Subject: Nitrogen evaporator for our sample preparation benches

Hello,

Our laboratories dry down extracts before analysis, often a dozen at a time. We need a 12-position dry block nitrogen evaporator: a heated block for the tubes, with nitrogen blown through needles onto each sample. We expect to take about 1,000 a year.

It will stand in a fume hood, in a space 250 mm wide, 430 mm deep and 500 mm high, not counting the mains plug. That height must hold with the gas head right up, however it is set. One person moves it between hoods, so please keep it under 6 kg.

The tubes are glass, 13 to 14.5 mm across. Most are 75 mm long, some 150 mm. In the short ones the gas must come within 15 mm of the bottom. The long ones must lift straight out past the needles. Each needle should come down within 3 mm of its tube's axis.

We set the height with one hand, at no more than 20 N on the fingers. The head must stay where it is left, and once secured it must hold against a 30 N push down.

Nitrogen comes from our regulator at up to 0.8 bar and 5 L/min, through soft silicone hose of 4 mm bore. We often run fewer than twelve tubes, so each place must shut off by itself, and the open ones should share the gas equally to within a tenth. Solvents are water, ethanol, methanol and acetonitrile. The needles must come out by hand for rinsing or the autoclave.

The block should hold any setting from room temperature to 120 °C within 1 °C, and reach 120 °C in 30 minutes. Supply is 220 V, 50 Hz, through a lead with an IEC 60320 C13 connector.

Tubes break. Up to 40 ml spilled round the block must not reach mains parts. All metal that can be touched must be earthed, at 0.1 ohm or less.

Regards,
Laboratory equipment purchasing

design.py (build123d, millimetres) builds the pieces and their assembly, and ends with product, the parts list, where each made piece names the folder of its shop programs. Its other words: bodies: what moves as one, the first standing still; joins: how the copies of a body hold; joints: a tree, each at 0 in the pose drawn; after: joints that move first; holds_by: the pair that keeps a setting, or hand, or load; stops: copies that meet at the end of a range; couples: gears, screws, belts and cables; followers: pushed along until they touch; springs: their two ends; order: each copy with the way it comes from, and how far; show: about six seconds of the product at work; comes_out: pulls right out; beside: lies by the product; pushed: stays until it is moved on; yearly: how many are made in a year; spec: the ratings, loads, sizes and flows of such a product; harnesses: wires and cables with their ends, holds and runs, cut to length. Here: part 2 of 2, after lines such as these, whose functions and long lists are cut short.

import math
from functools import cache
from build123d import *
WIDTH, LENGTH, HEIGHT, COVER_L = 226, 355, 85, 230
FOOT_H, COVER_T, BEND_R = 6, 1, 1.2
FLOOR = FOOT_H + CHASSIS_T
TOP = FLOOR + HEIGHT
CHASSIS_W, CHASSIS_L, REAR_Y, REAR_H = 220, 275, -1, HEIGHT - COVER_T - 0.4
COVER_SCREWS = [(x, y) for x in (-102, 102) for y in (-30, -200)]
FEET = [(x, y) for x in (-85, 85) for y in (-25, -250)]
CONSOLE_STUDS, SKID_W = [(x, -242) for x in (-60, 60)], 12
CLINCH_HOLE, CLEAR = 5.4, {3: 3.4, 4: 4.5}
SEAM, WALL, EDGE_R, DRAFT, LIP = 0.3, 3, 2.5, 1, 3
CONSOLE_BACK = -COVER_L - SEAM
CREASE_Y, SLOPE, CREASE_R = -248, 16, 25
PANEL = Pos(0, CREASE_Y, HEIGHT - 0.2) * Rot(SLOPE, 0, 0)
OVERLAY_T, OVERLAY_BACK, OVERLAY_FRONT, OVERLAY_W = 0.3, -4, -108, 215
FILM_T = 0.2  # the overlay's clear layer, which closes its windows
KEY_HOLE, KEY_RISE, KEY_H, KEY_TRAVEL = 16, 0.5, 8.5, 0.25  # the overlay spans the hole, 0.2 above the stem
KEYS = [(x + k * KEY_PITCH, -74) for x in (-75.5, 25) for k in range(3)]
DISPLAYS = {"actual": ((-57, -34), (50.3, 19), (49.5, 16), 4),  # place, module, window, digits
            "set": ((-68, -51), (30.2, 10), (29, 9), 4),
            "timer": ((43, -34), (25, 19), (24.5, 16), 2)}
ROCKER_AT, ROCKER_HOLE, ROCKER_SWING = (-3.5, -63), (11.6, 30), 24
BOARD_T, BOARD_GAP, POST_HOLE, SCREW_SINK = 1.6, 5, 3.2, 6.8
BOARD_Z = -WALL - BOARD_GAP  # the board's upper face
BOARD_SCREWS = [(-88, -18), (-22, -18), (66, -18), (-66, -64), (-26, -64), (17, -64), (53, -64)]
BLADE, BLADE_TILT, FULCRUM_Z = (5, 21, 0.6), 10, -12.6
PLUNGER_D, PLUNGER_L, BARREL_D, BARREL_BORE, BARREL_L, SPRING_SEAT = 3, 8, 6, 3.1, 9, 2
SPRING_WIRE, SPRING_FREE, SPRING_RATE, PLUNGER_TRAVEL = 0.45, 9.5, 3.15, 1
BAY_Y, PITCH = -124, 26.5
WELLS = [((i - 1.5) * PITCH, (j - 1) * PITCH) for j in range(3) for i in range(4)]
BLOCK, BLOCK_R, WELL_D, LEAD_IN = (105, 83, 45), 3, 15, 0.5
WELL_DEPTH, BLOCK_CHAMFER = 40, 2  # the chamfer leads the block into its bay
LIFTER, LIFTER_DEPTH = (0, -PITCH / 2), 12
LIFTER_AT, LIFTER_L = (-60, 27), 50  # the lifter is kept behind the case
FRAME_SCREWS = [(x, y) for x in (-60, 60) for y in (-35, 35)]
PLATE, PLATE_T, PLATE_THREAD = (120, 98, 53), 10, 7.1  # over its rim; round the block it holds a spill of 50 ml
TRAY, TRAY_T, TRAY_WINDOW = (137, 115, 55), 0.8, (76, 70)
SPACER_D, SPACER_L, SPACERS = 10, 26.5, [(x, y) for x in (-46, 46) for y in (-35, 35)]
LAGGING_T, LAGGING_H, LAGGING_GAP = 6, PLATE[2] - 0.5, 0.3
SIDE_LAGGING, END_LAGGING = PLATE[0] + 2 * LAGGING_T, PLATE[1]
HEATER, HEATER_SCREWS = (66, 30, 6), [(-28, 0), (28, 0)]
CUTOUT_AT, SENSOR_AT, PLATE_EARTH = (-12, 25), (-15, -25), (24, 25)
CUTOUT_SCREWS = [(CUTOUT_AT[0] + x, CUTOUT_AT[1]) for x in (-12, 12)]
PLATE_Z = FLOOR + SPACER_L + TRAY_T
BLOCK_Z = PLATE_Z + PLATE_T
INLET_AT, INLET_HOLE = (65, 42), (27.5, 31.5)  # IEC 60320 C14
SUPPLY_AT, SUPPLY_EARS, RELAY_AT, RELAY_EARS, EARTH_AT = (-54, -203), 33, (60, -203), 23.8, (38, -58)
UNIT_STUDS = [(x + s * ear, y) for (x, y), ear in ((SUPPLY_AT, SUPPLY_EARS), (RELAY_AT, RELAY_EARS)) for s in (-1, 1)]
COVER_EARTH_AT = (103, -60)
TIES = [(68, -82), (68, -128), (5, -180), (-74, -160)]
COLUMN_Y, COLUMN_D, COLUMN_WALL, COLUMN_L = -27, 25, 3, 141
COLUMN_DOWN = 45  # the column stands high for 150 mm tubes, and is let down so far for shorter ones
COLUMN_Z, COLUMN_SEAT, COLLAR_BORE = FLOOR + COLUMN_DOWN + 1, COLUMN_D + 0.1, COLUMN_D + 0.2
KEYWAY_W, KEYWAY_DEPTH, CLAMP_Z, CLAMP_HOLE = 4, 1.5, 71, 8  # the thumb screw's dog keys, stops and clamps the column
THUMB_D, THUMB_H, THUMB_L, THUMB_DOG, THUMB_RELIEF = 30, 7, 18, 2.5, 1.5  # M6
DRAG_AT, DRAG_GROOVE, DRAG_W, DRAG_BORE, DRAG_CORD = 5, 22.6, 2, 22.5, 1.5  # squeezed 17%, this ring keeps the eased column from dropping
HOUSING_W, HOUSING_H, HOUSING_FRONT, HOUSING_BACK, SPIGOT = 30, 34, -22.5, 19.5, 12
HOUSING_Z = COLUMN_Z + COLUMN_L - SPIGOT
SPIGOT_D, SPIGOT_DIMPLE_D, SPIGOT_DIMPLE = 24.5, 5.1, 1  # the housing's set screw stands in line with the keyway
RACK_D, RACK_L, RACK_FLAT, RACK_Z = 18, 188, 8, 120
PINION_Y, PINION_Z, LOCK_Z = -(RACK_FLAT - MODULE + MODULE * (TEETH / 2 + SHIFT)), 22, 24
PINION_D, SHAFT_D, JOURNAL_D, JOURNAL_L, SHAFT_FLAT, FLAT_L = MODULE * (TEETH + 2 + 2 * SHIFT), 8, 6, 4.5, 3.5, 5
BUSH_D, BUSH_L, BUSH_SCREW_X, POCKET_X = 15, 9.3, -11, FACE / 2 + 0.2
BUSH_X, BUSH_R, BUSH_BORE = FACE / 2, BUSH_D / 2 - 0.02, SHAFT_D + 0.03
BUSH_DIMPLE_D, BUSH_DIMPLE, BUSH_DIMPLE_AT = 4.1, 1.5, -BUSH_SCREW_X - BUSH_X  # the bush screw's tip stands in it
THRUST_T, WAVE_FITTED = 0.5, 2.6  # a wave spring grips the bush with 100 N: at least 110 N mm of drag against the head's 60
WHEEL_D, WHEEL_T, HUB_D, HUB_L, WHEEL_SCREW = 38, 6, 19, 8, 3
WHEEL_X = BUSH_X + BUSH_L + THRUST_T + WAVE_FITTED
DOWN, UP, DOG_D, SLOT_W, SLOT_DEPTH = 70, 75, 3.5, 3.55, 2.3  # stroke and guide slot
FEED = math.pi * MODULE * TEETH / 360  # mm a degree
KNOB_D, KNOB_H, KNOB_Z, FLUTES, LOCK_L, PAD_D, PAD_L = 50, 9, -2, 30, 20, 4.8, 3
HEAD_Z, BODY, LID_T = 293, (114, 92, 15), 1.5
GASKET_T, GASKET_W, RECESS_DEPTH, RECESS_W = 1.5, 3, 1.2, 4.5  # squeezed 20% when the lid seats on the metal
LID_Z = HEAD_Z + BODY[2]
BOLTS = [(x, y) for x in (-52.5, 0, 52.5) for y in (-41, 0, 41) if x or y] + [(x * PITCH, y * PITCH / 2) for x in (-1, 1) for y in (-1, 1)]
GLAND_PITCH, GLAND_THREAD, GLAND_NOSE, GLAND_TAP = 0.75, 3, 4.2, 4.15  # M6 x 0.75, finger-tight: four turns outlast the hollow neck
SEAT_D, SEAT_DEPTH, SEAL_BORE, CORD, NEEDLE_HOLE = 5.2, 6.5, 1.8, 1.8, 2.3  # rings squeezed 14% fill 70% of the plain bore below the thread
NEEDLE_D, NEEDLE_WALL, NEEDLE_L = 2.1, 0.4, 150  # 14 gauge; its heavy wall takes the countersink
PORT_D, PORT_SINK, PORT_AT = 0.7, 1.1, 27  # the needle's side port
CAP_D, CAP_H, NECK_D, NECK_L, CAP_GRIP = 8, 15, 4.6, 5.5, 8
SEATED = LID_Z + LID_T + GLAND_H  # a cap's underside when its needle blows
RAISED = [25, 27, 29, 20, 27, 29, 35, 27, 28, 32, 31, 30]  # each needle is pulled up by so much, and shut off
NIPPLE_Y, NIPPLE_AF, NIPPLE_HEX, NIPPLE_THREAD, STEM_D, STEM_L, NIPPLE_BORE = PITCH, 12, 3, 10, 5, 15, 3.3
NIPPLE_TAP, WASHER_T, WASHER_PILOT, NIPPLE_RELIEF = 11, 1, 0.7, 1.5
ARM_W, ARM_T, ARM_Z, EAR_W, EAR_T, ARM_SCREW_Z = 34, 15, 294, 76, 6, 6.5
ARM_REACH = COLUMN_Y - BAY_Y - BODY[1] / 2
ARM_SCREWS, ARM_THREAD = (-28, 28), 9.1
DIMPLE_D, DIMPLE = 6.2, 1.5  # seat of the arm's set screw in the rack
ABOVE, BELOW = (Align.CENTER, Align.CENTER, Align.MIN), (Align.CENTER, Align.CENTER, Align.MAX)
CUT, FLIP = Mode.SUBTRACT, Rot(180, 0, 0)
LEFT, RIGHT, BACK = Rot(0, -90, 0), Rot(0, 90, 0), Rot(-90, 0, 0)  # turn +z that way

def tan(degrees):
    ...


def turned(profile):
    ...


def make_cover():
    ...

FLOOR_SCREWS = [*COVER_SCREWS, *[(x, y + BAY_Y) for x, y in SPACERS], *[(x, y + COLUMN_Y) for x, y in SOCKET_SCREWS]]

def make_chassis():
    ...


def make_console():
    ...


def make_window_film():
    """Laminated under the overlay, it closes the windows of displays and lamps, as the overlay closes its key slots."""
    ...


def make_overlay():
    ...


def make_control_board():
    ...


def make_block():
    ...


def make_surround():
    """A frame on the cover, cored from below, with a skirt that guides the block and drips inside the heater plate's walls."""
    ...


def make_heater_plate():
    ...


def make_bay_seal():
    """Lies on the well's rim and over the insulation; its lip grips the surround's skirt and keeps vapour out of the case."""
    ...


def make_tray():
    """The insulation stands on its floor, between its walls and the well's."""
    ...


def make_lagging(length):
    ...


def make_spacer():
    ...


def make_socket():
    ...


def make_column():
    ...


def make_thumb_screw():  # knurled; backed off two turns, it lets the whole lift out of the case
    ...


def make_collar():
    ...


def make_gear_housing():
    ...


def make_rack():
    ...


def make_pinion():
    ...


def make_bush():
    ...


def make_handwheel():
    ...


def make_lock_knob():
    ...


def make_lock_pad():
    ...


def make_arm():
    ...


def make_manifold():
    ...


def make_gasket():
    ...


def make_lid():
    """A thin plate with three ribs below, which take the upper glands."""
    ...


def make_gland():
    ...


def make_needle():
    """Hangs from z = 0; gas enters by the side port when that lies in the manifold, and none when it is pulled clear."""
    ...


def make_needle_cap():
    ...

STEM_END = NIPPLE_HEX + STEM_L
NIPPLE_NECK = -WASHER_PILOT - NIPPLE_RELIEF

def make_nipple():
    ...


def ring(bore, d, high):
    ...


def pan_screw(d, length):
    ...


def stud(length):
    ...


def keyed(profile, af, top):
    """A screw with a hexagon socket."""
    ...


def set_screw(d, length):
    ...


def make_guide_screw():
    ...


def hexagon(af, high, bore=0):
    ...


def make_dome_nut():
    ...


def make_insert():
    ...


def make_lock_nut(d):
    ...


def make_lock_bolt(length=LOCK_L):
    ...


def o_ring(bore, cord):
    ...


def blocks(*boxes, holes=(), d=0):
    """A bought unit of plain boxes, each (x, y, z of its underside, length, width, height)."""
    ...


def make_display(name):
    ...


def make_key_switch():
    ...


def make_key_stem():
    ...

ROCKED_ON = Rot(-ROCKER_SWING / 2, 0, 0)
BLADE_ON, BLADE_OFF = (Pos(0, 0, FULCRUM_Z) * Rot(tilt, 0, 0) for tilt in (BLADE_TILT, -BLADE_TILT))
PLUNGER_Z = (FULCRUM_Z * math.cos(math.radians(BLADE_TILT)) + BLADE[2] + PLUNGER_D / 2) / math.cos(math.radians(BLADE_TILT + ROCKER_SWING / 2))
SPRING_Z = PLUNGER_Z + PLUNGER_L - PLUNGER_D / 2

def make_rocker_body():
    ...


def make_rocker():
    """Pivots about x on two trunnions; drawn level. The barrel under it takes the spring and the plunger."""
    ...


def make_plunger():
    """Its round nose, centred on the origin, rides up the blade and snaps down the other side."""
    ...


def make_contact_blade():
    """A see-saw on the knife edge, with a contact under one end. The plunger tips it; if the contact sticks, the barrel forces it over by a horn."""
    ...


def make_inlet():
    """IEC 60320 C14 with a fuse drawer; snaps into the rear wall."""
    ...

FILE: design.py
def make_cutout():
    with BuildPart() as cutout:
        with BuildSketch():
            SlotOverall(31, 8)
        extrude(amount=0.8)
        Cylinder(8, 11, align=ABOVE)
        Cylinder(1.5, 14, align=ABOVE)  # the reset button
        with Locations((0, -9, 10)), GridLocations(8, 0, 2, 1):
            Box(4.8, 12, 0.8)
        with GridLocations(24, 0, 2, 1):
            Hole(CLEAR[3] / 2)
    return cutout.part


def make_sensor():
    with BuildPart() as sensor:
        add(hexagon(7, 5))
        Cylinder(2, 6, align=BELOW)
    return sensor.part


def make_tie_mount():
    with BuildPart() as mount:
        Box(13, 13, 1.2, align=ABOVE)
        Box(5, 7, 4, align=ABOVE)
        with Locations((0, 0, 1.2)):
            Box(5, 3.5, 1.6, align=ABOVE, mode=CUT)
    return mount.part


def on(place, points, then=Location()):
    return [place * Pos(*p) * then for p in points]


CASE = Pos(0, 0, FLOOR)
UNDER = Pos(0, 0, FOOT_H)
FACE_AT = CASE * PANEL
PLATE_AT = Pos(0, BAY_Y, PLATE_Z)
BLOCK_TOP = Pos(0, BAY_Y, BLOCK_Z + BLOCK[2])
COLUMN_AT = Pos(0, COLUMN_Y, COLUMN_Z)
CLAMP = Pos(0, COLUMN_Y + COLUMN_D / 2 - KEYWAY_DEPTH, CLAMP_Z) * BACK
LIFTER_KEPT = Pos(*LIFTER_AT, KNOB_Z + KNOB_H) * FLIP
HOUSING_AT = Pos(0, COLUMN_Y, HOUSING_Z)
AXLE = HOUSING_AT * Pos(0, PINION_Y, PINION_Z) * LEFT
LOCK = HOUSING_AT * Pos(0, RACK_D / 2 - 0.02, LOCK_Z) * BACK
HEAD = Pos(0, BAY_Y, HEAD_Z)
LID_TOP = Pos(0, BAY_Y, LID_Z + LID_T)
ARM_AT = Pos(0, COLUMN_Y, ARM_Z)
GAS_IN = HEAD * Pos(BODY[0] / 2, NIPPLE_Y, BODY[2] / 2) * RIGHT
ROCKER = FACE_AT * Pos(*ROCKER_AT, FILM_T + OVERLAY_T)
ROCKER_ON = ROCKER * ROCKED_ON
INLET = Pos(INLET_AT[0], REAR_Y, FLOOR + INLET_AT[1]) * BACK
EARTH, COVER_EARTH = CASE * Pos(*EARTH_AT), CASE * Pos(*COVER_EARTH_AT, COVER_T)
CONSOLE_FLOOR = WALL + (CONSOLE_BACK - CONSOLE_STUDS[0][1] + 4.5) * tan(DRAFT)  # under a washer's front edge
LUG_T, TOOTHED_T, NUT_H = 0.8, 0.5, 3.2
UPPER_LUGS = TOOTHED_T + LUG_T + NUT_H  # the inlet's lug has a nut to itself; the plate's and the cover's lie above it
PLATE_LUG = PLATE_AT * Pos(*PLATE_EARTH) * FLIP
SUPPLY, RELAY, CUTOUT = CASE * Pos(*SUPPLY_AT), CASE * Pos(*RELAY_AT), PLATE_AT * Pos(*CUTOUT_AT) * FLIP
CAPS = [Pos(x, BAY_Y + y, SEATED + up) for (x, y), up in zip(WELLS, RAISED)]
BOTH_SIDES = lambda z: on(LID_TOP, WELLS, Pos(0, 0, z)) + on(HEAD, WELLS, FLIP * Pos(0, 0, z))
LAGGING = lambda turn, across: PLATE_AT * Rot(0, 0, turn) * Pos(0, across / 2 + LAGGING_GAP, LAGGING_H / 2) * BACK

if __name__ == "__main__":
    nut = hexagon(7, NUT_H, 4)
    many = lambda places, piece: [place * piece for place in places]
    assembly = Compound(children=[
        CASE * make_chassis(),  # Chassis-1
        CASE * make_cover(),  # Cover-1
        *many(on(UNDER, FEET), turned([(0, -FOOT_H), (8.4, -FOOT_H), (10, 0), (0, 0)])),  # Foot
        *many(on(UNDER, UNIT_STUDS), stud(10)),  # Stud
        *many(on(UNDER, CONSOLE_STUDS), stud(15)),  # Console stud
        UNDER * Pos(*EARTH_AT) * stud(15),  # Earth stud-1
        CASE * Pos(*COVER_EARTH_AT) * stud(10),  # Cover earth stud-1
        COVER_EARTH * Pos(0, 0, TOOTHED_T) * blocks((0, -2, 0, 8, 12, LUG_T), (0, -7.6, 0, 6.3, LUG_T, 12), holes=[(0, 0)], d=4.3),  # Earth tab-1
        *many([EARTH, EARTH * Pos(0, 0, UPPER_LUGS + 2 * LUG_T), COVER_EARTH, PLATE_LUG * Pos(0, 0, LUG_T), *on(UNDER, FLOOR_SCREWS[8:], FLIP)],
              ring(4.3, 8, TOOTHED_T)),  # Earth lock washer
        *many([place * Pos(0, 0, TOOTHED_T + LUG_T) for place in (EARTH, EARTH * Pos(0, 0, UPPER_LUGS + LUG_T), COVER_EARTH)], nut),  # Earth nut
        *many(on(CASE, COVER_SCREWS, Pos(0, 0, COVER_T)), turned([(2, -0.9), (2.7, -0.9), (2.7, 0), (3.95, 0), (3.95, 2), (2, 2)])),  # Clinch nut
        *many(on(UNDER, COVER_SCREWS, FLIP), pan_screw(4, 8)),  # Case screw
        *many(on(UNDER, FLOOR_SCREWS[8:], FLIP * Pos(0, 0, TOOTHED_T)), pan_screw(4, 10)),  # Socket screw
        *many(on(CASE, UNIT_STUDS, Pos(0, 0, 3)), nut),  # Nut
        *many(on(CASE, CONSOLE_STUDS, Pos(0, 0, CONSOLE_FLOOR)), ring(4.3, 9, 0.8)),  # Washer
        *many(on(CASE, CONSOLE_STUDS, Pos(0, 0, CONSOLE_FLOOR + 0.8)), make_lock_nut(4)),  # Console nut
        CASE * make_console(),  # Console-1
        FACE_AT * make_window_film(),  # Window film-1
        FACE_AT * Pos(0, 0, FILM_T) * make_overlay(),  # Overlay-1
        FACE_AT * Pos(0, 0, BOARD_Z - BOARD_T) * make_control_board(),  # Control board-1
        *many(on(FACE_AT, BOARD_SCREWS, Pos(0, 0, BOARD_Z)), hexagon(5.5, BOARD_GAP, 3)),  # Board post
        *many(on(FACE_AT, BOARD_SCREWS, Pos(0, 0, -0.04)), keyed([(0, -16), (1.5, -16), (1.5, -1.86), (3.36, 0), (0, 0)], 2, 0)),  # Board screw
        *many(on(FACE_AT, BOARD_SCREWS, Pos(0, 0, BOARD_Z - BOARD_T) * FLIP), make_lock_nut(3)),  # Board nut
        FACE_AT * Pos(*DISPLAYS["actual"][0]) * make_display("actual"),  # Temperature display-1
        FACE_AT * Pos(*DISPLAYS["set"][0]) * make_display("set"),  # Set point display-1
        FACE_AT * Pos(*DISPLAYS["timer"][0]) * make_display("timer"),  # Timer display-1
        *many(on(FACE_AT, KEYS, Pos(0, 0, BOARD_Z)), make_key_switch()),  # Key switch
        *many(on(FACE_AT, KEYS, Pos(0, 0, BOARD_Z)), make_key_stem()),  # Key stem
        ROCKER * make_rocker_body(),  # Power switch-1
        ROCKER_ON * make_rocker(),  # Rocker-1
        ROCKER_ON * Pos(0, 0, SPRING_Z) * ring(PLUNGER_D - 2 * SPRING_WIRE, PLUNGER_D, SPRING_SEAT - SPRING_Z),  # Rocker spring-1
        ROCKER_ON * Pos(0, 0, PLUNGER_Z) * make_plunger(),  # Rocker plunger-1
        ROCKER * BLADE_ON * make_contact_blade(),  # Contact blade-1
        INLET * make_inlet(),  # Mains inlet-1
        SUPPLY * blocks((0, 0, 0, 76, 14, 3), (0, 0, 0, 52, 36, 24), holes=[(-SUPPLY_EARS, 0), (SUPPLY_EARS, 0)], d=CLEAR[4]),  # Power supply-1
        RELAY * blocks((0, 0, 0, 58, 44, 3), (0, 0, 0, 34, 44, 23), holes=[(-RELAY_EARS, 0), (RELAY_EARS, 0)], d=CLEAR[4]),  # Solid-state relay-1
        *many(on(CASE, TIES), make_tie_mount()),  # Tie mount
        *many(on(Pos(0, BAY_Y, FLOOR), SPACERS), make_spacer()),  # Spacer
        *many(on(UNDER, FLOOR_SCREWS[4:8], FLIP), pan_screw(4, 35)),  # Plate screw
        PLATE_AT * Pos(0, 0, -TRAY_T) * make_tray(),  # Tray-1
        *many([LAGGING(a, PLATE[1]) for a in (0, 180)], make_lagging(SIDE_LAGGING)),  # Side insulation
        *many([LAGGING(a, PLATE[0]) for a in (90, 270)], make_lagging(END_LAGGING)),  # End insulation
        PLATE_AT * make_heater_plate(),  # Heater plate-1
        PLATE_AT * Pos(0, 0, PLATE[2]) * make_bay_seal(),  # Bay seal-1
        PLATE_AT * FLIP * blocks((0, 0, 0, *HEATER), holes=HEATER_SCREWS, d=CLEAR[3]),  # Heater-1
        *many(on(PLATE_AT, HEATER_SCREWS, FLIP * Pos(0, 0, HEATER[2])), pan_screw(3, 12)),  # Heater screw
        CUTOUT * make_cutout(),  # Thermal cut-out-1
        *many(on(PLATE_AT, CUTOUT_SCREWS, FLIP * Pos(0, 0, 0.8)), pan_screw(3, 6)),  # Cut-out screw
        PLATE_AT * Pos(*SENSOR_AT) * FLIP * make_sensor(),  # Sensor-1
        PLATE_LUG * Pos(0, 0, LUG_T + TOOTHED_T) * pan_screw(4, 6),  # Earth screw-1
        Pos(0, BAY_Y, BLOCK_Z) * make_block(),  # Block-1
        LIFTER_KEPT * make_lock_bolt(LIFTER_L),  # Lifter bolt-1
        LIFTER_KEPT * make_lock_knob(),  # Lifter knob-1
        Pos(0, BAY_Y, TOP) * make_surround(),  # Surround-1
        *many(on(Pos(0, BAY_Y, TOP), FRAME_SCREWS, FLIP), make_insert()),  # Insert
        *many(on(Pos(0, BAY_Y, TOP - COVER_T), FRAME_SCREWS, FLIP), pan_screw(2.5, 4)),  # Surround screw
        Pos(0, COLUMN_Y, FLOOR) * make_socket(),  # Column socket-1
        COLUMN_AT * make_column(),  # Column-1
        COLUMN_AT * Pos(0, 0, DRAG_AT) * o_ring(DRAG_BORE, DRAG_CORD),  # Drag ring-1
        CLAMP * make_thumb_screw(),  # Thumb screw-1
        Pos(0, COLUMN_Y, TOP) * make_collar(),  # Collar-1
        HOUSING_AT * Pos(0, COLUMN_D / 2 - SPIGOT_DIMPLE + 8, SPIGOT / 2) * BACK * set_screw(5, 8),  # Column screw-1
        HOUSING_AT * make_gear_housing(),  # Gear housing-1
        Pos(0, COLUMN_Y, RACK_Z) * make_rack(),  # Rack-1
        HOUSING_AT * Pos(-HOUSING_W / 2, 0, PINION_Z) * LEFT * make_guide_screw(),  # Guide screw-1
        AXLE * make_pinion(),  # Pinion-1
        AXLE * Pos(0, 0, BUSH_X) * make_bush(),  # Bush-1
        HOUSING_AT * Pos(BUSH_SCREW_X, PINION_Y, PINION_Z + BUSH_R - BUSH_DIMPLE + 8) * set_screw(4, 8),  # Bush screw-1
        AXLE * Pos(0, 0, BUSH_X + BUSH_L) * ring(SHAFT_D + 0.05, 14, THRUST_T),  # Thrust washer-1
        AXLE * Pos(0, 0, WHEEL_X - WAVE_FITTED) * ring(8.4, 12, WAVE_FITTED),  # Wave spring-1
        AXLE * Pos(0, 0, WHEEL_X) * make_handwheel(),  # Handwheel-1
        AXLE * Pos(SHAFT_FLAT + 8, 0, WHEEL_X + WHEEL_SCREW) * RIGHT * set_screw(4, 8),  # Wheel screw-1
        LOCK * make_lock_pad(),  # Lock pad-1
        LOCK * Pos(0, 0, PAD_L + LOCK_L) * make_lock_bolt(),  # Lock bolt-1
        LOCK * Pos(0, 0, PAD_L + LOCK_L) * make_lock_knob(),  # Lock knob-1
        ARM_AT * make_arm(),  # Arm-1
        ARM_AT * Pos(DIMPLE - RACK_D / 2 - 8, 0, ARM_SCREW_Z) * LEFT * set_screw(6, 8),  # Arm set screw-1
        *many([ARM_AT * Pos(x, EAR_T - ARM_REACH, ARM_SCREW_Z) * BACK for x in ARM_SCREWS],
              keyed([(0, -14), (1.55, -14), (2, -13.5), (2, 0), (3.5, 0), (3.5, 4), (0, 4)], 3, 4)),  # Arm screw
        HEAD * make_manifold(),  # Manifold-1
        HEAD * Pos(0, 0, BODY[2] - (RECESS_DEPTH + GASKET_T) / 2) * make_gasket(),  # Gasket-1
        Pos(0, BAY_Y, LID_Z) * make_lid(),  # Lid-1
        *many(on(HEAD, BOLTS, FLIP), pan_screw(4, 20)),  # Lid screw
        *many(on(LID_TOP, BOLTS), make_dome_nut()),  # Dome nut
        GAS_IN * ring(8.1, 13, WASHER_T),  # Nipple washer-1
        GAS_IN * Pos(0, 0, WASHER_T) * make_nipple(),  # Nipple-1
        *many(BOTH_SIDES(CORD / 2 - SEAT_DEPTH), o_ring(SEAL_BORE, CORD)),  # Needle seal
        *many(BOTH_SIDES(0), make_gland()),  # Gland
        *many([cap * Pos(0, 0, CAP_GRIP) for cap in CAPS], make_needle()),  # Needle
        *many(CAPS, make_needle_cap()),  # Needle cap
    ])


def copies(name, last, first=1):
    return [f"{name}-{k}" for k in range(first, last + 1)]


def made(folder, material, finish, **more):
    return {"folder": folder, "material": material, "finish": finish, **more}


def bought(name, finish="stainless steel", **more):
    return {"bought": name, "finish": finish, **more}


def thread(d, pitch, start, end, male=True):
    return {"male": male, "d": d, "pitch": pitch, "from": list(start), "to": list(end)}


def point(place, *at):
    return list((place * Pos(*at)).position)


def ends(copy, by, place, out, **pins):
    middle = [sum(v) / len(pins) for v in zip(*pins.values())]
    return {"on": copy, "by": by, "at": point(place, *middle), "out": out, "pins": {name: point(place, *at) for name, at in pins.items()}}


def tie(k):
    return {"tie": f"Tie mount-{k}", "at": [*TIES[k - 1], FLOOR + 7.5], "along": Y}


def put(names, way, travel=40):
    return {"put": [names] if isinstance(names, str) else names, "from": way, "travel": travel}


def act(name, joint, start, end, grip, at, by, curve):
    return {"act": name, "joint": joint, "from": start, "to": end, "grip": grip, "at": at, "hold": "Chassis-1", "by": by, "curve": curve, "source": "worked"}


X, Y, Z, NX, NY, NZ = [1, 0, 0], [0, 1, 0], [0, 0, 1], [-1, 0, 0], [0, -1, 0], [0, 0, -1]
OUT, IN = point(Rot(SLOPE, 0, 0), 0, 0, 1), point(Rot(SLOPE, 0, 0), 0, 0, -1)  # square to the panel
ALUMINIUM, PAINT, ACETAL = "aluminium 6061-T6", "#d6d7cf paint", "acetal (POM)"
SWITCH = f"rocker switch 250 V 10 A, snap-in, 5 N (60 N mm), with coil spring {SPRING_WIRE} x {PLUNGER_D}, free length {SPRING_FREE}, {SPRING_RATE} N/mm"
SWITCH_COPIES = ["Power switch-1", "Rocker-1", "Rocker spring-1", "Rocker plunger-1", "Contact blade-1"]
CLICK = ["Rocker plunger-1", "Contact blade-1"]
DISPLAY_COPIES = ["Temperature display-1", "Set point display-1", "Timer display-1"]
CHASSIS_STUDS = [*copies("Stud", 4), *copies("Console stud", 2), "Earth stud-1"]
NEEDLES = range(1, len(WELLS) + 1)
UNLOCKED, BAR = {"lock": 180}, 0.8
KNOB_RIM, WHEEL_RIM = point(LOCK, KNOB_D / 2, 0, PAD_L + LOCK_L + 2), point(AXLE, WHEEL_D / 2, 0, WHEEL_X + HUB_L + WHEEL_T / 2)
GEARING = ["Wave spring-1", ["Thrust washer-1", "Bush-1"], ["Pinion-1", "Bush-1"], ["Rack-1", "Gear housing-1"], ["Rack-1", "Pinion-1"], "grease"]
INTO_CONSOLE = [[18 * v for v in IN], [0, 120, 0]]
BROWN, BLUE, GREEN = (f"0.75 mm2 silicone {colour}" for colour in ("brown", "blue", "green-yellow"))

product = {
    "name": "12-position dry block nitrogen evaporator",
    "yearly": 1000,
    "pieces": {
        "Chassis": made("chassis", "aluminium 5052-H32", PAINT),
        "Cover": made("cover", "steel DC01", PAINT),
        "Console": made("console", "PPS-GF40", "#4a4c4e plastic"),  # bears acetonitrile
        "Overlay": made("overlay", "PET", "#1b2370 plastic"),
        "Window film": made("window_film", "PET", "clear"),
        "Control board": made("control_board", "FR4", "green plastic"),  # without its controller's firmware
        "Block": made("block", ALUMINIUM, "aluminium"),
        "Surround": made("surround", "PPS-GF40", "black plastic"),
        "Heater plate": made("heater_plate", "aluminium A356", "aluminium"),
        "Bay seal": made("bay_seal", "silicone", "dark grey rubber"),
        "Tray": made("tray", "stainless steel 304", "stainless steel"),
        "Side insulation": made("side_insulation", "ceramic fibre board", "white"),
        "End insulation": made("end_insulation", "ceramic fibre board", "white"),
        "Spacer": made("spacer", "phenolic laminate", "brown plastic"),
        "Column socket": made("column_socket", ALUMINIUM, "aluminium"),
        "Column": made("column", "stainless steel 304", "polished stainless steel"),
        "Thumb screw": made("thumb_screw", "brass C360", "nickel", threads=[thread(6, 1, (0, 0, THUMB_DOG), (0, 0, THUMB_L - THUMB_RELIEF))]),
        "Collar": made("collar", ACETAL, "black plastic"),
        "Gear housing": made("gear_housing", ALUMINIUM, "aluminium"),
        "Rack": made("rack", "steel C45", "blackened steel"),
        "Pinion": made("pinion", "steel C45", "blackened steel"),
        "Bush": made("bush", ACETAL, "black plastic"),
        "Handwheel": made("handwheel", ALUMINIUM, "aluminium"),
        "Lock knob": made("lock_knob", "PA6-GF30", "#1c3c9c plastic"),
        "Lifter knob": made("lock_knob", "PA6-GF30", "#1c3c9c plastic"),
        "Lock pad": made("lock_pad", "brass C360", "brass"),
        "Arm": made("arm", ALUMINIUM, "aluminium"),
        "Manifold": made("manifold", ALUMINIUM, "aluminium", threads=[
            *[thread(6, GLAND_PITCH, (x, y, 0), (x, y, GLAND_TAP), False) for x, y in WELLS],
            thread(8, 1, (BODY[0] / 2, NIPPLE_Y, BODY[2] / 2), (BODY[0] / 2 - NIPPLE_TAP, NIPPLE_Y, BODY[2] / 2), False)]),
        "Gasket": made("gasket", "silicone", "dark grey rubber"),
        "Lid": made("lid", ALUMINIUM, "aluminium", threads=[
            thread(6, GLAND_PITCH, (x, y, LID_T), (x, y, LID_T - GLAND_TAP), False) for x, y in WELLS]),
        "Gland": made("gland", "PP", "#e4e4e0 plastic", threads=[thread(6, GLAND_PITCH, (0, 0, 0), (0, 0, -GLAND_THREAD))]),
        "Needle": made("needle", "stainless steel 316", "stainless steel"),
        "Needle cap": made("needle_cap", "stainless steel 303", "stainless steel"),
        "Nipple": made("nipple", "brass C360", "nickel", threads=[thread(8, 1, (0, 0, NIPPLE_NECK), (0, 0, -NIPPLE_THREAD))]),
        "Needle seal": bought("ORING 1.8x1.8", "black rubber", material="rubber EPDM"),  # bears alcohols and acetonitrile without swelling
        "Drag ring": bought("ORING 22.5x1.5", "black rubber", material="rubber NBR"),
        "Nipple washer": bought("PTFE sealing washer 8 x 13 x 1", "white plastic", material="PTFE"),
        "Wave spring": bought("crest-to-crest wave spring 8.4 x 12, free length 4.3, 60 N/mm", material="stainless steel 17-7PH", grams=0.4),
        "Thrust washer": bought("shim ring DIN 988 8 x 14 x 0.5", material="stainless steel"),
        "Foot": bought("FOOT 20x6", "black rubber"),
        "Stud": bought("STUD M4x10"),
        "Console stud": bought("STUD M4x15"),
        "Earth stud": bought("STUD M4x15"),
        "Cover earth stud": bought("STUD M4x10"),
        "Earth tab": bought("angled earth tab 6.3 x 0.8 for M4", "tin", material="brass"),
        "Earth lock washer": bought("serrated lock washer DIN 6798 A 4.3", material="stainless steel"),
        "Earth nut": bought("ISO4032 M4"),
        "Clinch nut": bought("CLINCH M4"),
        "Nut": bought("ISO4032 M4"),
        "Washer": bought("ISO7089 M4"),
        "Console nut": bought("ISO10511 M4"),
        "Insert": bought("INSERT M2.5x3", "brass"),
        "Dome nut": bought("DIN1587 M4", "chrome"),
        "Case screw": bought("ISO7045 M4x8"),
        "Socket screw": bought("ISO7045 M4x10"),
        "Plate screw": bought("ISO7045 M4x35"),
        "Lid screw": bought("ISO7045 M4x20"),
        "Earth screw": bought("ISO7045 M4x6"),
        "Heater screw": bought("ISO7045 M3x12"),
        "Cut-out screw": bought("ISO7045 M3x6"),
        "Board screw": bought("ISO10642 M3x16"),  # thread-locked in its post for good; the board comes off by its nuts, from inside
        "Board nut": bought("ISO10511 M3"),
        "Surround screw": bought("ISO7045 M2.5x4"),
        "Arm screw": bought("ISO4762 M4x14"),
        "Arm set screw": bought("ISO4026 M6x8"),
        "Column screw": bought("ISO4026 M5x8"),
        "Bush screw": bought("ISO4026 M4x8"),  # held by thread-locker, which joins leave out
        "Wheel screw": bought("ISO4026 M4x8"),  # likewise with thread-locker
        "Lock bolt": bought("ISO4017 M6x20"),
        "Lifter bolt": bought("ISO4017 M6x50"),
        "Guide screw": bought("dog-point set screw ISO 4028 M5 x 8 with locking patch", material="steel", threads=[thread(5, 0.8, (0, 0, 0), (0, 0, -5.5))]),
        "Board post": bought("hexagon spacer M3 x 5, tapped through", "brass", material="brass", threads=[thread(3, 0.5, (0, 0, BOARD_GAP), (0, 0, 0), False)]),
        "Tie mount": bought("adhesive cable tie mount 13 x 13", "white plastic", material="PA6", grams=0.5),
        "Temperature display": bought("LED display, 4 digits of 14 mm, red, common cathode", "#a8343f plastic", grams=8),
        "Set point display": bought("LED display, 4 digits of 7 mm, green, common cathode", "#5f8a35 plastic", grams=3),
        "Timer display": bought("LED display, 2 digits of 14 mm, red, common cathode", "#a8343f plastic", grams=4),
        "Key switch": bought("tactile switch 6 x 6 x 8.5, 1.6 N", "black plastic", grams=0.3),
        "Key stem": bought("tactile switch 6 x 6 x 8.5, 1.6 N", "black plastic", grams=0.1),
        "Power switch": bought(SWITCH, "#8d8a88 plastic", material="PA6 V0", grams=4.8),
        "Rocker": bought(SWITCH, "#8d8a88 plastic", material="PA6 V0", grams=2),
        "Rocker spring": bought(SWITCH, material="spring steel", grams=0.1),
        "Rocker plunger": bought(SWITCH, material="stainless steel", grams=0.4),
        "Contact blade": bought(SWITCH, "brass", material="brass", grams=0.7),
        "Mains inlet": bought("IEC C14 mains inlet with fuse 5 x 20 T3.15 A, snap-in", "black plastic", material="PA6 V0", grams=16),
        "Power supply": bought("potted power supply 230 V to 5 V 5 W, class II, screw terminals", "black plastic", grams=70),
        "Solid-state relay": bought("solid-state relay 240 V 10 A, 3 to 32 V input, shrouded terminals", "black plastic", grams=90),
        "Heater": bought("PTC heating plate 220 V 150 W, insulated, with leads", "aluminium", material="aluminium", grams=35),
        "Thermal cut-out": bought("bimetal thermal cut-out 135 C 250 V 10 A, manual reset", "white ceramic", grams=6),
        "Sensor": bought("NTC temperature sensor 100 k, M4 screw-in, with leads", material="stainless steel", grams=3, threads=[thread(4, 0.7, (0, 0, 0), (0, 0, -6))]),
    },
    "bodies": {
        "frame": ["Chassis-1"],
        "block": ["Block-1"],
        "clamp": ["Thumb screw-1"],
        "column": ["Column-1", "Drag ring-1", "Column screw-1", "Gear housing-1", "Guide screw-1", "Bush-1", "Bush screw-1", "Lock pad-1"],
        "wheel": ["Pinion-1", "Thrust washer-1", "Wave spring-1", "Handwheel-1", "Wheel screw-1"],
        "lock": ["Lock bolt-1", "Lock knob-1"],
        "rocker": ["Rocker-1", "Rocker spring-1"],
        "plunger": ["Rocker plunger-1"],
        "blade": ["Contact blade-1"],
        "head": ["Rack-1", "Arm-1", "Arm set screw-1", "Manifold-1", "Gasket-1", "Lid-1", "Nipple-1", "Nipple washer-1", *copies("Arm screw", 2),
                 *copies("Lid screw", 12), *copies("Dome nut", 12), *copies("Needle seal", 24), *copies("Gland", 24)],
        **{f"needle {k}": [f"Needle-{k}", f"Needle cap-{k}"] for k in NEEDLES},
        **{f"key {k}": [f"Key stem-{k}"] for k in range(1, 7)},
    },
    "joins": [
        *[[c, "Chassis-1", "press"] for c in CHASSIS_STUDS],  # self-clinching
        *[[c, "Cover-1", "press"] for c in [*copies("Clinch nut", 4), "Cover earth stud-1"]],  # self-clinching
        *[[c, "Surround-1", "press"] for c in copies("Insert", 4)],
        *[[c, "Chassis-1", "glue"] for c in copies("Foot", 4) + copies("Tie mount", len(TIES))],
        *[[c, "Tray-1", "glue"] for c in copies("Side insulation", 2) + copies("End insulation", 2)],  # silicate cement
        *[[c, "Control board-1", "solder"] for c in DISPLAY_COPIES + copies("Key switch", 6)],
        *[[f"Needle-{k}", f"Needle cap-{k}", "solder"] for k in NEEDLES],  # tin-silver, which also plugs the top
        ["Window film-1", "Console-1", "glue"],
        ["Overlay-1", "Window film-1", "glue"],
        ["Bay seal-1", "Heater plate-1", "glue"],  # bedded in silicone sealant
        ["Power switch-1", "Console-1", "snap"],
        ["Mains inlet-1", "Chassis-1", "snap"],
        ["Collar-1", "Cover-1", "snap"],
        ["Lock knob-1", "Lock bolt-1", "overmould"],
        ["Lifter knob-1", "Lifter bolt-1", "overmould"],
    ],
    "beside": ["Lifter knob-1", "Lifter bolt-1"],
    "joints": [
        {"name": "clamp", "type": "screw", "on": "frame", "moves": "clamp", "at": point(CLAMP, 0, 0, 0), "axis": Y, "pitch": 1, "range": [0, 9 * 360], "comes_out": True},
        {"name": "column", "type": "slide", "on": "frame", "moves": "column", "at": [0, COLUMN_Y, CLAMP_Z], "axis": Z, "range": [-COLUMN_DOWN, 0],
         "after": {"clamp": 180}, "holds_by": ["Thumb screw-1", "Column-1"]},
        {"name": "lock", "type": "screw", "on": "column", "moves": "lock", "at": point(LOCK, 0, 0, 0), "axis": Y, "pitch": 1, "range": [0, 8 * 360], "comes_out": True},
        {"name": "wheel", "type": "hinge", "on": "column", "moves": "wheel", "at": point(AXLE, 0, 0, 0), "axis": X, "range": [-DOWN / FEED, UP / FEED],
         "after": UNLOCKED, "holds_by": ["Thrust washer-1", "Bush-1"]},
        {"name": "lift", "type": "slide", "on": "column", "moves": "head", "at": point(HOUSING_AT, 0, 0, PINION_Z), "axis": Z, "range": [-DOWN, UP],
         "after": UNLOCKED, "holds_by": ["Lock pad-1", "Rack-1"]},
        *[{"name": f"needle {k}", "type": "slide", "on": "head", "moves": f"needle {k}", "at": point(LID_TOP, *WELLS[k - 1], 0), "axis": Z,
           "range": [-RAISED[k - 1], NEEDLE_L - CAP_GRIP - RAISED[k - 1]], "comes_out": True, "holds_by": [f"Needle seal-{k}", f"Needle-{k}"]} for k in NEEDLES],
        {"name": "block", "type": "slide", "on": "frame", "moves": "block", "at": [0, BAY_Y, BLOCK_Z], "axis": Z, "range": [0, 60], "comes_out": True},
        # 0 is on
        {"name": "power", "type": "hinge", "on": "frame", "moves": "rocker", "at": point(ROCKER, 0, 0, 0), "axis": X, "range": [0, ROCKER_SWING],
         "holds_by": CLICK},
        {"name": "plunger", "type": "slide", "on": "rocker", "moves": "plunger", "at": point(ROCKER_ON, 0, 0, PLUNGER_Z),
         "axis": point(ROCKED_ON, *OUT), "range": [0, PLUNGER_TRAVEL]},
        {"name": "contact", "type": "hinge", "on": "frame", "moves": "blade", "at": point(ROCKER, 0, 0, FULCRUM_Z), "axis": NX, "range": [0, 2 * BLADE_TILT]},
        *[{"name": f"key {k}", "type": "slide", "on": "frame", "moves": f"key {k}", "at": point(FACE_AT, *key, BOARD_Z), "axis": IN, "range": [0, KEY_TRAVEL],
           "holds_by": [f"Key switch-{k}", f"Key stem-{k}"]} for k, key in enumerate(KEYS, 1)],
    ],
    "couples": [{"follows": "lift", "drive": "wheel", "ratio": FEED, "between": ["Rack-1", "Pinion-1"]}],
    "followers": [{"joint": "contact", "between": ["Contact blade-1", "Rocker-1"], "pushed": True},
                  {"joint": "plunger", "between": CLICK, "toward": -1}],
    "springs": [{"copy": "Rocker spring-1", "from": ["rocker", point(ROCKER_ON, 0, 0, SPRING_SEAT)], "to": ["plunger", point(ROCKER_ON, 0, 0, SPRING_Z)]}],
    "stops": [*[{"joint": "lift", "at": end, "between": ["Rack-1", "Guide screw-1"]} for end in (-DOWN, UP)],
              *[{"joint": "power", "at": end, "between": ["Rocker-1", "Power switch-1"]} for end in (0, ROCKER_SWING)],
              *[{"joint": "contact", "at": end, "between": ["Contact blade-1", "Power switch-1"]} for end in (0, 2 * BLADE_TILT)],
              *[{"joint": "column", "at": end, "between": ["Column-1", "Thumb screw-1"]} for end in (-COLUMN_DOWN, 0)],
              *[{"joint": f"needle {k}", "at": -RAISED[k - 1], "between": [f"Needle cap-{k}", f"Gland-{k}"]} for k in NEEDLES]],
    "order": [
        put("Chassis-1", Z), put(CHASSIS_STUDS, NZ), put(copies("Foot", 4), NZ), put(copies("Tie mount", len(TIES)), Z),
        put("Mains inlet-1", Y), put(["Power supply-1", "Solid-state relay-1"], Z), put(copies("Nut", 4), Z),
        put("Earth lock washer-1", Z), put("Earth nut-1", Z),
        put("Column socket-1", NY, 60), put(copies("Earth lock washer", 7, 5), NZ), put(copies("Socket screw", 3), NZ),
        {"group": "heater", "steps": [
            put("Tray-1", Z), put(copies("End insulation", 2), Z, 60), put(copies("Side insulation", 2), Z, 60),
            put("Heater plate-1", Z, 60), put("Bay seal-1", Z), put(["Heater-1", "Thermal cut-out-1", "Sensor-1"], NZ),
            put(copies("Heater screw", 2) + copies("Cut-out screw", 2), NZ), put("Earth lock washer-4", NZ), put("Earth screw-1", NZ)]},
        put(copies("Spacer", 4), Z), put("@heater", Z, 80), put(copies("Plate screw", 4), NZ), put("Earth lock washer-2", Z), put("Earth nut-2", Z),
        {"group": "board", "steps": [
            put("Control board-1", OUT), put(DISPLAY_COPIES, OUT),
            *[put([f"Key switch-{k}", f"Key stem-{k}"], OUT) for k in range(1, 7)]]},
        {"group": "console", "steps": [
            put("Console-1", Z), put(copies("Board screw", 7), OUT), {"put": copies("Board post", 7), "path": INTO_CONSOLE},
            {"put": ["@board"], "path": INTO_CONSOLE}, {"put": copies("Board nut", 7), "path": INTO_CONSOLE},
            put("Window film-1", OUT), put("Overlay-1", OUT), put(SWITCH_COPIES, OUT)]},
        put("@console", Z, 100), *[{"put": copies(name, 2), "path": [[0, 0, 45], [0, 30, 0], [0, 0, 50]]} for name in ("Washer", "Console nut")],
        {"group": "cover", "steps": [
            put("Cover-1", Z), put(copies("Clinch nut", 4), Z, 15), put("Cover earth stud-1", NZ),
            put("Earth lock washer-3", Z, 15), put("Earth tab-1", Z, 15), put("Earth nut-3", Z, 15),
            {"group": "surround", "steps": [put("Surround-1", Z), put(copies("Insert", 4), NZ)]},
            put("@surround", Z), put("Collar-1", Z), put(copies("Surround screw", 4), NZ, 15)]},
        put("@cover", Z, 100), put(copies("Case screw", 4), NZ), put("Block-1", Z, 60),
        {"group": "lift", "steps": [
            put("Column-1", Z), put("Drag ring-1", NZ), put("Gear housing-1", Z), put("Column screw-1", Y),
            put("Rack-1", Z, 110), put("Guide screw-1", NX), put("Pinion-1", NX), put("Bush-1", NX), put("Bush screw-1", Z),
            put("Thrust washer-1", NX), put("Wave spring-1", NX), put("Handwheel-1", NX), put("Wheel screw-1", Z), put("Lock pad-1", Y),
            {"group": "knob", "steps": [put("Lock bolt-1", Y), put("Lock knob-1", Y)]}, put("@knob", Y)]},
        put("@lift", Z, 60), put("Thumb screw-1", Y),
        {"group": "gas head", "steps": [
            put("Manifold-1", Z), put("Gasket-1", Z), put("Lid-1", Z), put(copies("Lid screw", 12), NZ), put(copies("Dome nut", 12), Z),
            put(copies("Needle seal", 12), Z), put(copies("Needle seal", 24, 13), NZ), put(copies("Gland", 12), Z), put(copies("Gland", 24, 13), NZ),
            put("Nipple washer-1", X), put("Nipple-1", X), put("Arm-1", Y), put(copies("Arm screw", 2), Y)]},
        put("@gas head", Z), put("Arm set screw-1", NX),

        *[step for k in NEEDLES for step in (
            {"group": f"needle {k}", "steps": [put(f"Needle-{k}", Z), put(f"Needle cap-{k}", Z)]}, put(f"@needle {k}", Z, 160))],
        {"group": "lifter", "steps": [put("Lifter bolt-1", Z), put("Lifter knob-1", NZ)]}, put("@lifter", Y),
    ],
    "harnesses": [
        {"name": "Mains", "after": "Console nut-2",
         "ends": {"inlet": ends("Mains inlet-1", "spade 4.8", INLET, NY, L=(9, 0, -24), N=(-9, 0, -24)),
                  "switch": ends("Power switch-1", "flag", ROCKER, X, A=(2, 5, -21), B=(2, -5, -21)),
                  "supply": ends("Power supply-1", "ferrule", SUPPLY, X, L=(26, -4, 16), N=(26, 4, 16)),
                  "relay": ends("Solid-state relay-1", "ferrule", RELAY, NX, A=(-17, -6, 16), B=(-17, 6, 16)),
                  "cutout": {**ends("Thermal cut-out-1", "spade 4.8", CUTOUT, Y, A=(-4, -12, 10), B=(4, -12, 10)), "after": "Heater screw-2"},
                  "heater": ends("Heater-1", "lead", PLATE_AT, X, A=(HEATER[0] / 2, 6, -3), B=(HEATER[0] / 2, 10, -3))},
         "holds": {f"t{k}": tie(k) for k in (1, 2, 3)},
         "runs": [["inlet", 70, "t1", 48, "t2", 98, [45, -143, 16], [12, -158, 16], "t3"], {"via": ["t3", 160, [12, -250, 35], "switch"], "cover": "sleeve"},
                  ["t3", 48, "supply"], ["t3", 52, "relay"], ["cutout", 112, [20, -62, 30], [55, -62, 24], "t1"], ["heater", 54, "t2"]],
         "wires": [["L", "inlet.L", "switch.A", BROWN, 0.7], ["L1", "switch.B", "supply.L", BROWN, 0.7], ["L1", "supply.L", "relay.A", BROWN, 0.7],
                   ["HEAT", "relay.B", "cutout.A", BROWN, 0.7], ["HEAT1", "cutout.B", "heater.A", BROWN, 0.7],
                   ["N", "inlet.N", "supply.N", BLUE, 0.7], ["N", "supply.N", "heater.B", BLUE, 0.7]]},
        {"name": "Inlet earth", "after": "Earth lock washer-1",
         "ends": {"inlet": ends("Mains inlet-1", "spade 4.8", INLET, NY, E=(0, 0, -24)),
                  "stud": {"on": "Earth stud-1", "by": "ring M4", "at": point(EARTH, 0, 0, TOOTHED_T), "out": Y, "row": Z}},
         "runs": [["inlet", 78, "stud"]], "wires": [["PE", "inlet.E", "stud.1", GREEN]]},
        {"name": "Plate earth", "after": "Plate screw-4",
         "ends": {"stud": {"on": "Earth stud-1", "by": "ring M4", "at": point(EARTH, 0, 0, UPPER_LUGS), "out": NY, "row": Z},
                  "plate": {"on": "Heater plate-1", "by": "ring M4", "at": point(PLATE_LUG, 0, 0, 0), "out": NX, "row": NZ, "after": "Heater screw-2"}},
         "runs": [["stud", 62, "plate"]], "wires": [["PE", "stud.1", "plate.1", GREEN]]},
        {"name": "Cover earth", "after": "Plate screw-4",
         "ends": {"stud": {"on": "Earth stud-1", "by": "ring M4", "at": point(EARTH, 0, 0, UPPER_LUGS + LUG_T), "out": X, "row": Z},
                  "cover": {"on": "Earth tab-1", "by": "spade 6.3", "at": point(COVER_EARTH, 0, -7.6, 10), "out": Z}},
         "runs": [["stud", 150, [80, -50, 55], "cover"]], "wires": [["PE", "stud.1", "cover.1", GREEN]]},
        {"name": "Board supply", "after": "Console nut-2",
         "ends": {"board": {"board": "Control board-1", "ref": "J1"}, "supply": ends("Power supply-1", "ferrule", SUPPLY, NY, P=(-17, -18, 16), M=(-12, -18, 16))},
         "runs": [["board", 75, "supply"]],
         "wires": [["+5V", "supply.P", "board.1", "AWG24 red", 0.5], ["GND", "supply.M", "board.4", "AWG24 black", 0.5]]},
        {"name": "Relay drive", "after": "Console nut-2",
         "ends": {"board": {"board": "Control board-1", "ref": "J2"}, "relay": ends("Solid-state relay-1", "ferrule", RELAY, NY, P=(-13, -22, 16), M=(-8, -22, 16))},
         "runs": [["board", 70, "relay"]],
         "wires": [["+5V", "board.1", "relay.P", "AWG24 red", 0.01], ["RELAY", "board.3", "relay.M", "AWG24 white", 0.01]]},
        {"name": "Sensor lead", "after": "Console nut-2",
         "ends": {"board": {"board": "Control board-1", "ref": "J3"}, "sensor": ends("Sensor-1", "lead", PLATE_AT * Pos(*SENSOR_AT), NZ, A=(-0.8, 0, -5), B=(0.8, 0, -5))},
         "holds": {"t4": tie(4)},
         "runs": [["sensor", 88, [-55, -140, 15], "t4", 145, [-76, -190, 38], [-55, -235, 48], "board"]],
         "wires": [["NTC", "sensor.A", "board.1", "AWG26 PTFE white", 0.001], ["GND", "sensor.B", "board.2", "AWG26 PTFE white", 0.001]]},
    ],
    "spec": {
        "size": [WIDTH, LENGTH, None], "grams": 5200,
        "volts": 220, "watts": 150, "hot": {"Heater-1": 150}, "bar": BAR, "range_c": [5, 120],  # from the coldest room to the hottest block; it does not cool
        "mates": [["Block-1", "M6"]],
        "wetted": ["Needle-1"], "meets": ["water", "ethanol", "methanol", "acetonitrile"],
        "flows": [{"of": "nitrogen", "bar": BAR, "in": point(GAS_IN, 0, 0, STEM_END), "out": point(CAPS[11], 0, 0, CAP_GRIP - NEEDLE_L + 1),
                   "open": {"needle 12": -RAISED[11]}, "shut": {"needle 12": 0}, "bore": PORT_D}],
        "work": [{"drive": "wheel", "by": "finger", "out": "lift", "travel": DOWN + UP}],
        "loads": [{"on": "Manifold-1", "newtons": 30, "way": NZ, "at": point(HEAD, 0, 0, 0)}, {"in": "Manifold-1", "bar": BAR}],
        "acts": [
            {"act": "hose on barb", "mate": "silicone hose 4 x 7", "grip": "Nipple-1", "at": point(GAS_IN, 0, 0, STEM_END), "hold": "Manifold-1",
             "by": ["hose stretched over the stem"], "curve": [[0, 0], [1, 10], [12, 28]], "source": "worked"},
            act("rock the power switch", "power", 0, ROCKER_SWING, "Rocker-1", point(ROCKER, 0, -10, 7), ["Rocker spring-1", CLICK],
                [[0, 60], [5, 50], [10, 40], [12, 0], [14, -11], [23.5, -26], [ROCKER_SWING, 50]]),  # N mm about the pivot
            act("key press", "key 3", 0, KEY_TRAVEL, "Key stem-3", point(FACE_AT, *KEYS[2], BOARD_Z + KEY_H), ["the bought switch's dome", "overlay film"],
                [[0, 1.6], [0.15, 4.5], [0.2, 4], [KEY_TRAVEL, 5.3]]),
            {"act": "tube from hole", "mate": "glass tube 14 x 75", "grip": "Block-1", "at": point(BLOCK_TOP, *WELLS[0], 0), "hold": "Chassis-1",
             "by": ["its weight"], "curve": [[0, 0.1], [WELL_DEPTH, 0.1]], "source": "worked"},
            act("loosen the thumb screw", "clamp", 0, 180, "Thumb screw-1", point(CLAMP, THUMB_D / 2, 0, THUMB_L + THUMB_H / 2),
                [["Thumb screw-1", "Column-1"], "thread"], [[0, 300], [15, 15], [180, 10]]),
            act("let the column down", "column", 0, -COLUMN_DOWN, "Gear housing-1", point(HOUSING_AT, HOUSING_W / 2, 0, HOUSING_H / 2),
                [["Drag ring-1", "Column socket-1"], ["Column-1", "Column socket-1"]], [[0, 12], [-2, 8], [-COLUMN_DOWN, 6]]),
            act("loosen the lock", "lock", 0, 180, "Lock knob-1", KNOB_RIM, [["Lock pad-1", "Rack-1"], "thread"], [[0, 350], [15, 20], [180, 15]]),
            act("wind the head down", "wheel", 0, -DOWN / FEED, "Handwheel-1", WHEEL_RIM, GEARING, [[0, 245], [-10, 215], [-DOWN / FEED, 215]]),
            act("tighten the lock", "lock", 180, 0, "Lock knob-1", KNOB_RIM, [["Lock pad-1", "Rack-1"], "thread"], [[180, 15], [15, 20], [0, 500]]),
            act("push a needle home", "needle 9", 0, -RAISED[8], "Needle cap-9", point(CAPS[8], CAP_D / 2, 0, CAP_H - 2),
                [["Needle seal-9", "Needle-9"], ["Needle seal-21", "Needle-9"]], [[0, 3], [-1, 2.4], [-RAISED[8], 2.4]]),
            act("wind the head up", "wheel", -DOWN / FEED, UP / FEED, "Handwheel-1", WHEEL_RIM, GEARING, [[-DOWN / FEED, 365], [10 - DOWN / FEED, 335], [UP / FEED, 335]]),
            act("lift the block out", "block", 0, 60, "Block-1", point(BLOCK_TOP, *LIFTER, 0), ["its weight, on the lifter"], [[0, 8], [60, 8]]),
        ],
    },
    "show": [
        {"light": True, "seconds": 0.3},
        {"move": {f"needle {k}": -RAISED[k - 1] for k in NEEDLES}, "seconds": 1},
        {"move": {"clamp": 180}, "seconds": 0.3},
        {"move": {"column": -COLUMN_DOWN}, "seconds": 1},
        {"move": {"clamp": 0, "lock": 180}, "seconds": 0.5},
        {"move": {"wheel": -DOWN / FEED}, "seconds": 2},
        {"move": {"lock": 0}, "seconds": 0.4},
        {"move": {"key 6": KEY_TRAVEL}, "seconds": 0.4},
        {"move": {"key 6": 0}, "seconds": 0.4},
    ],
}
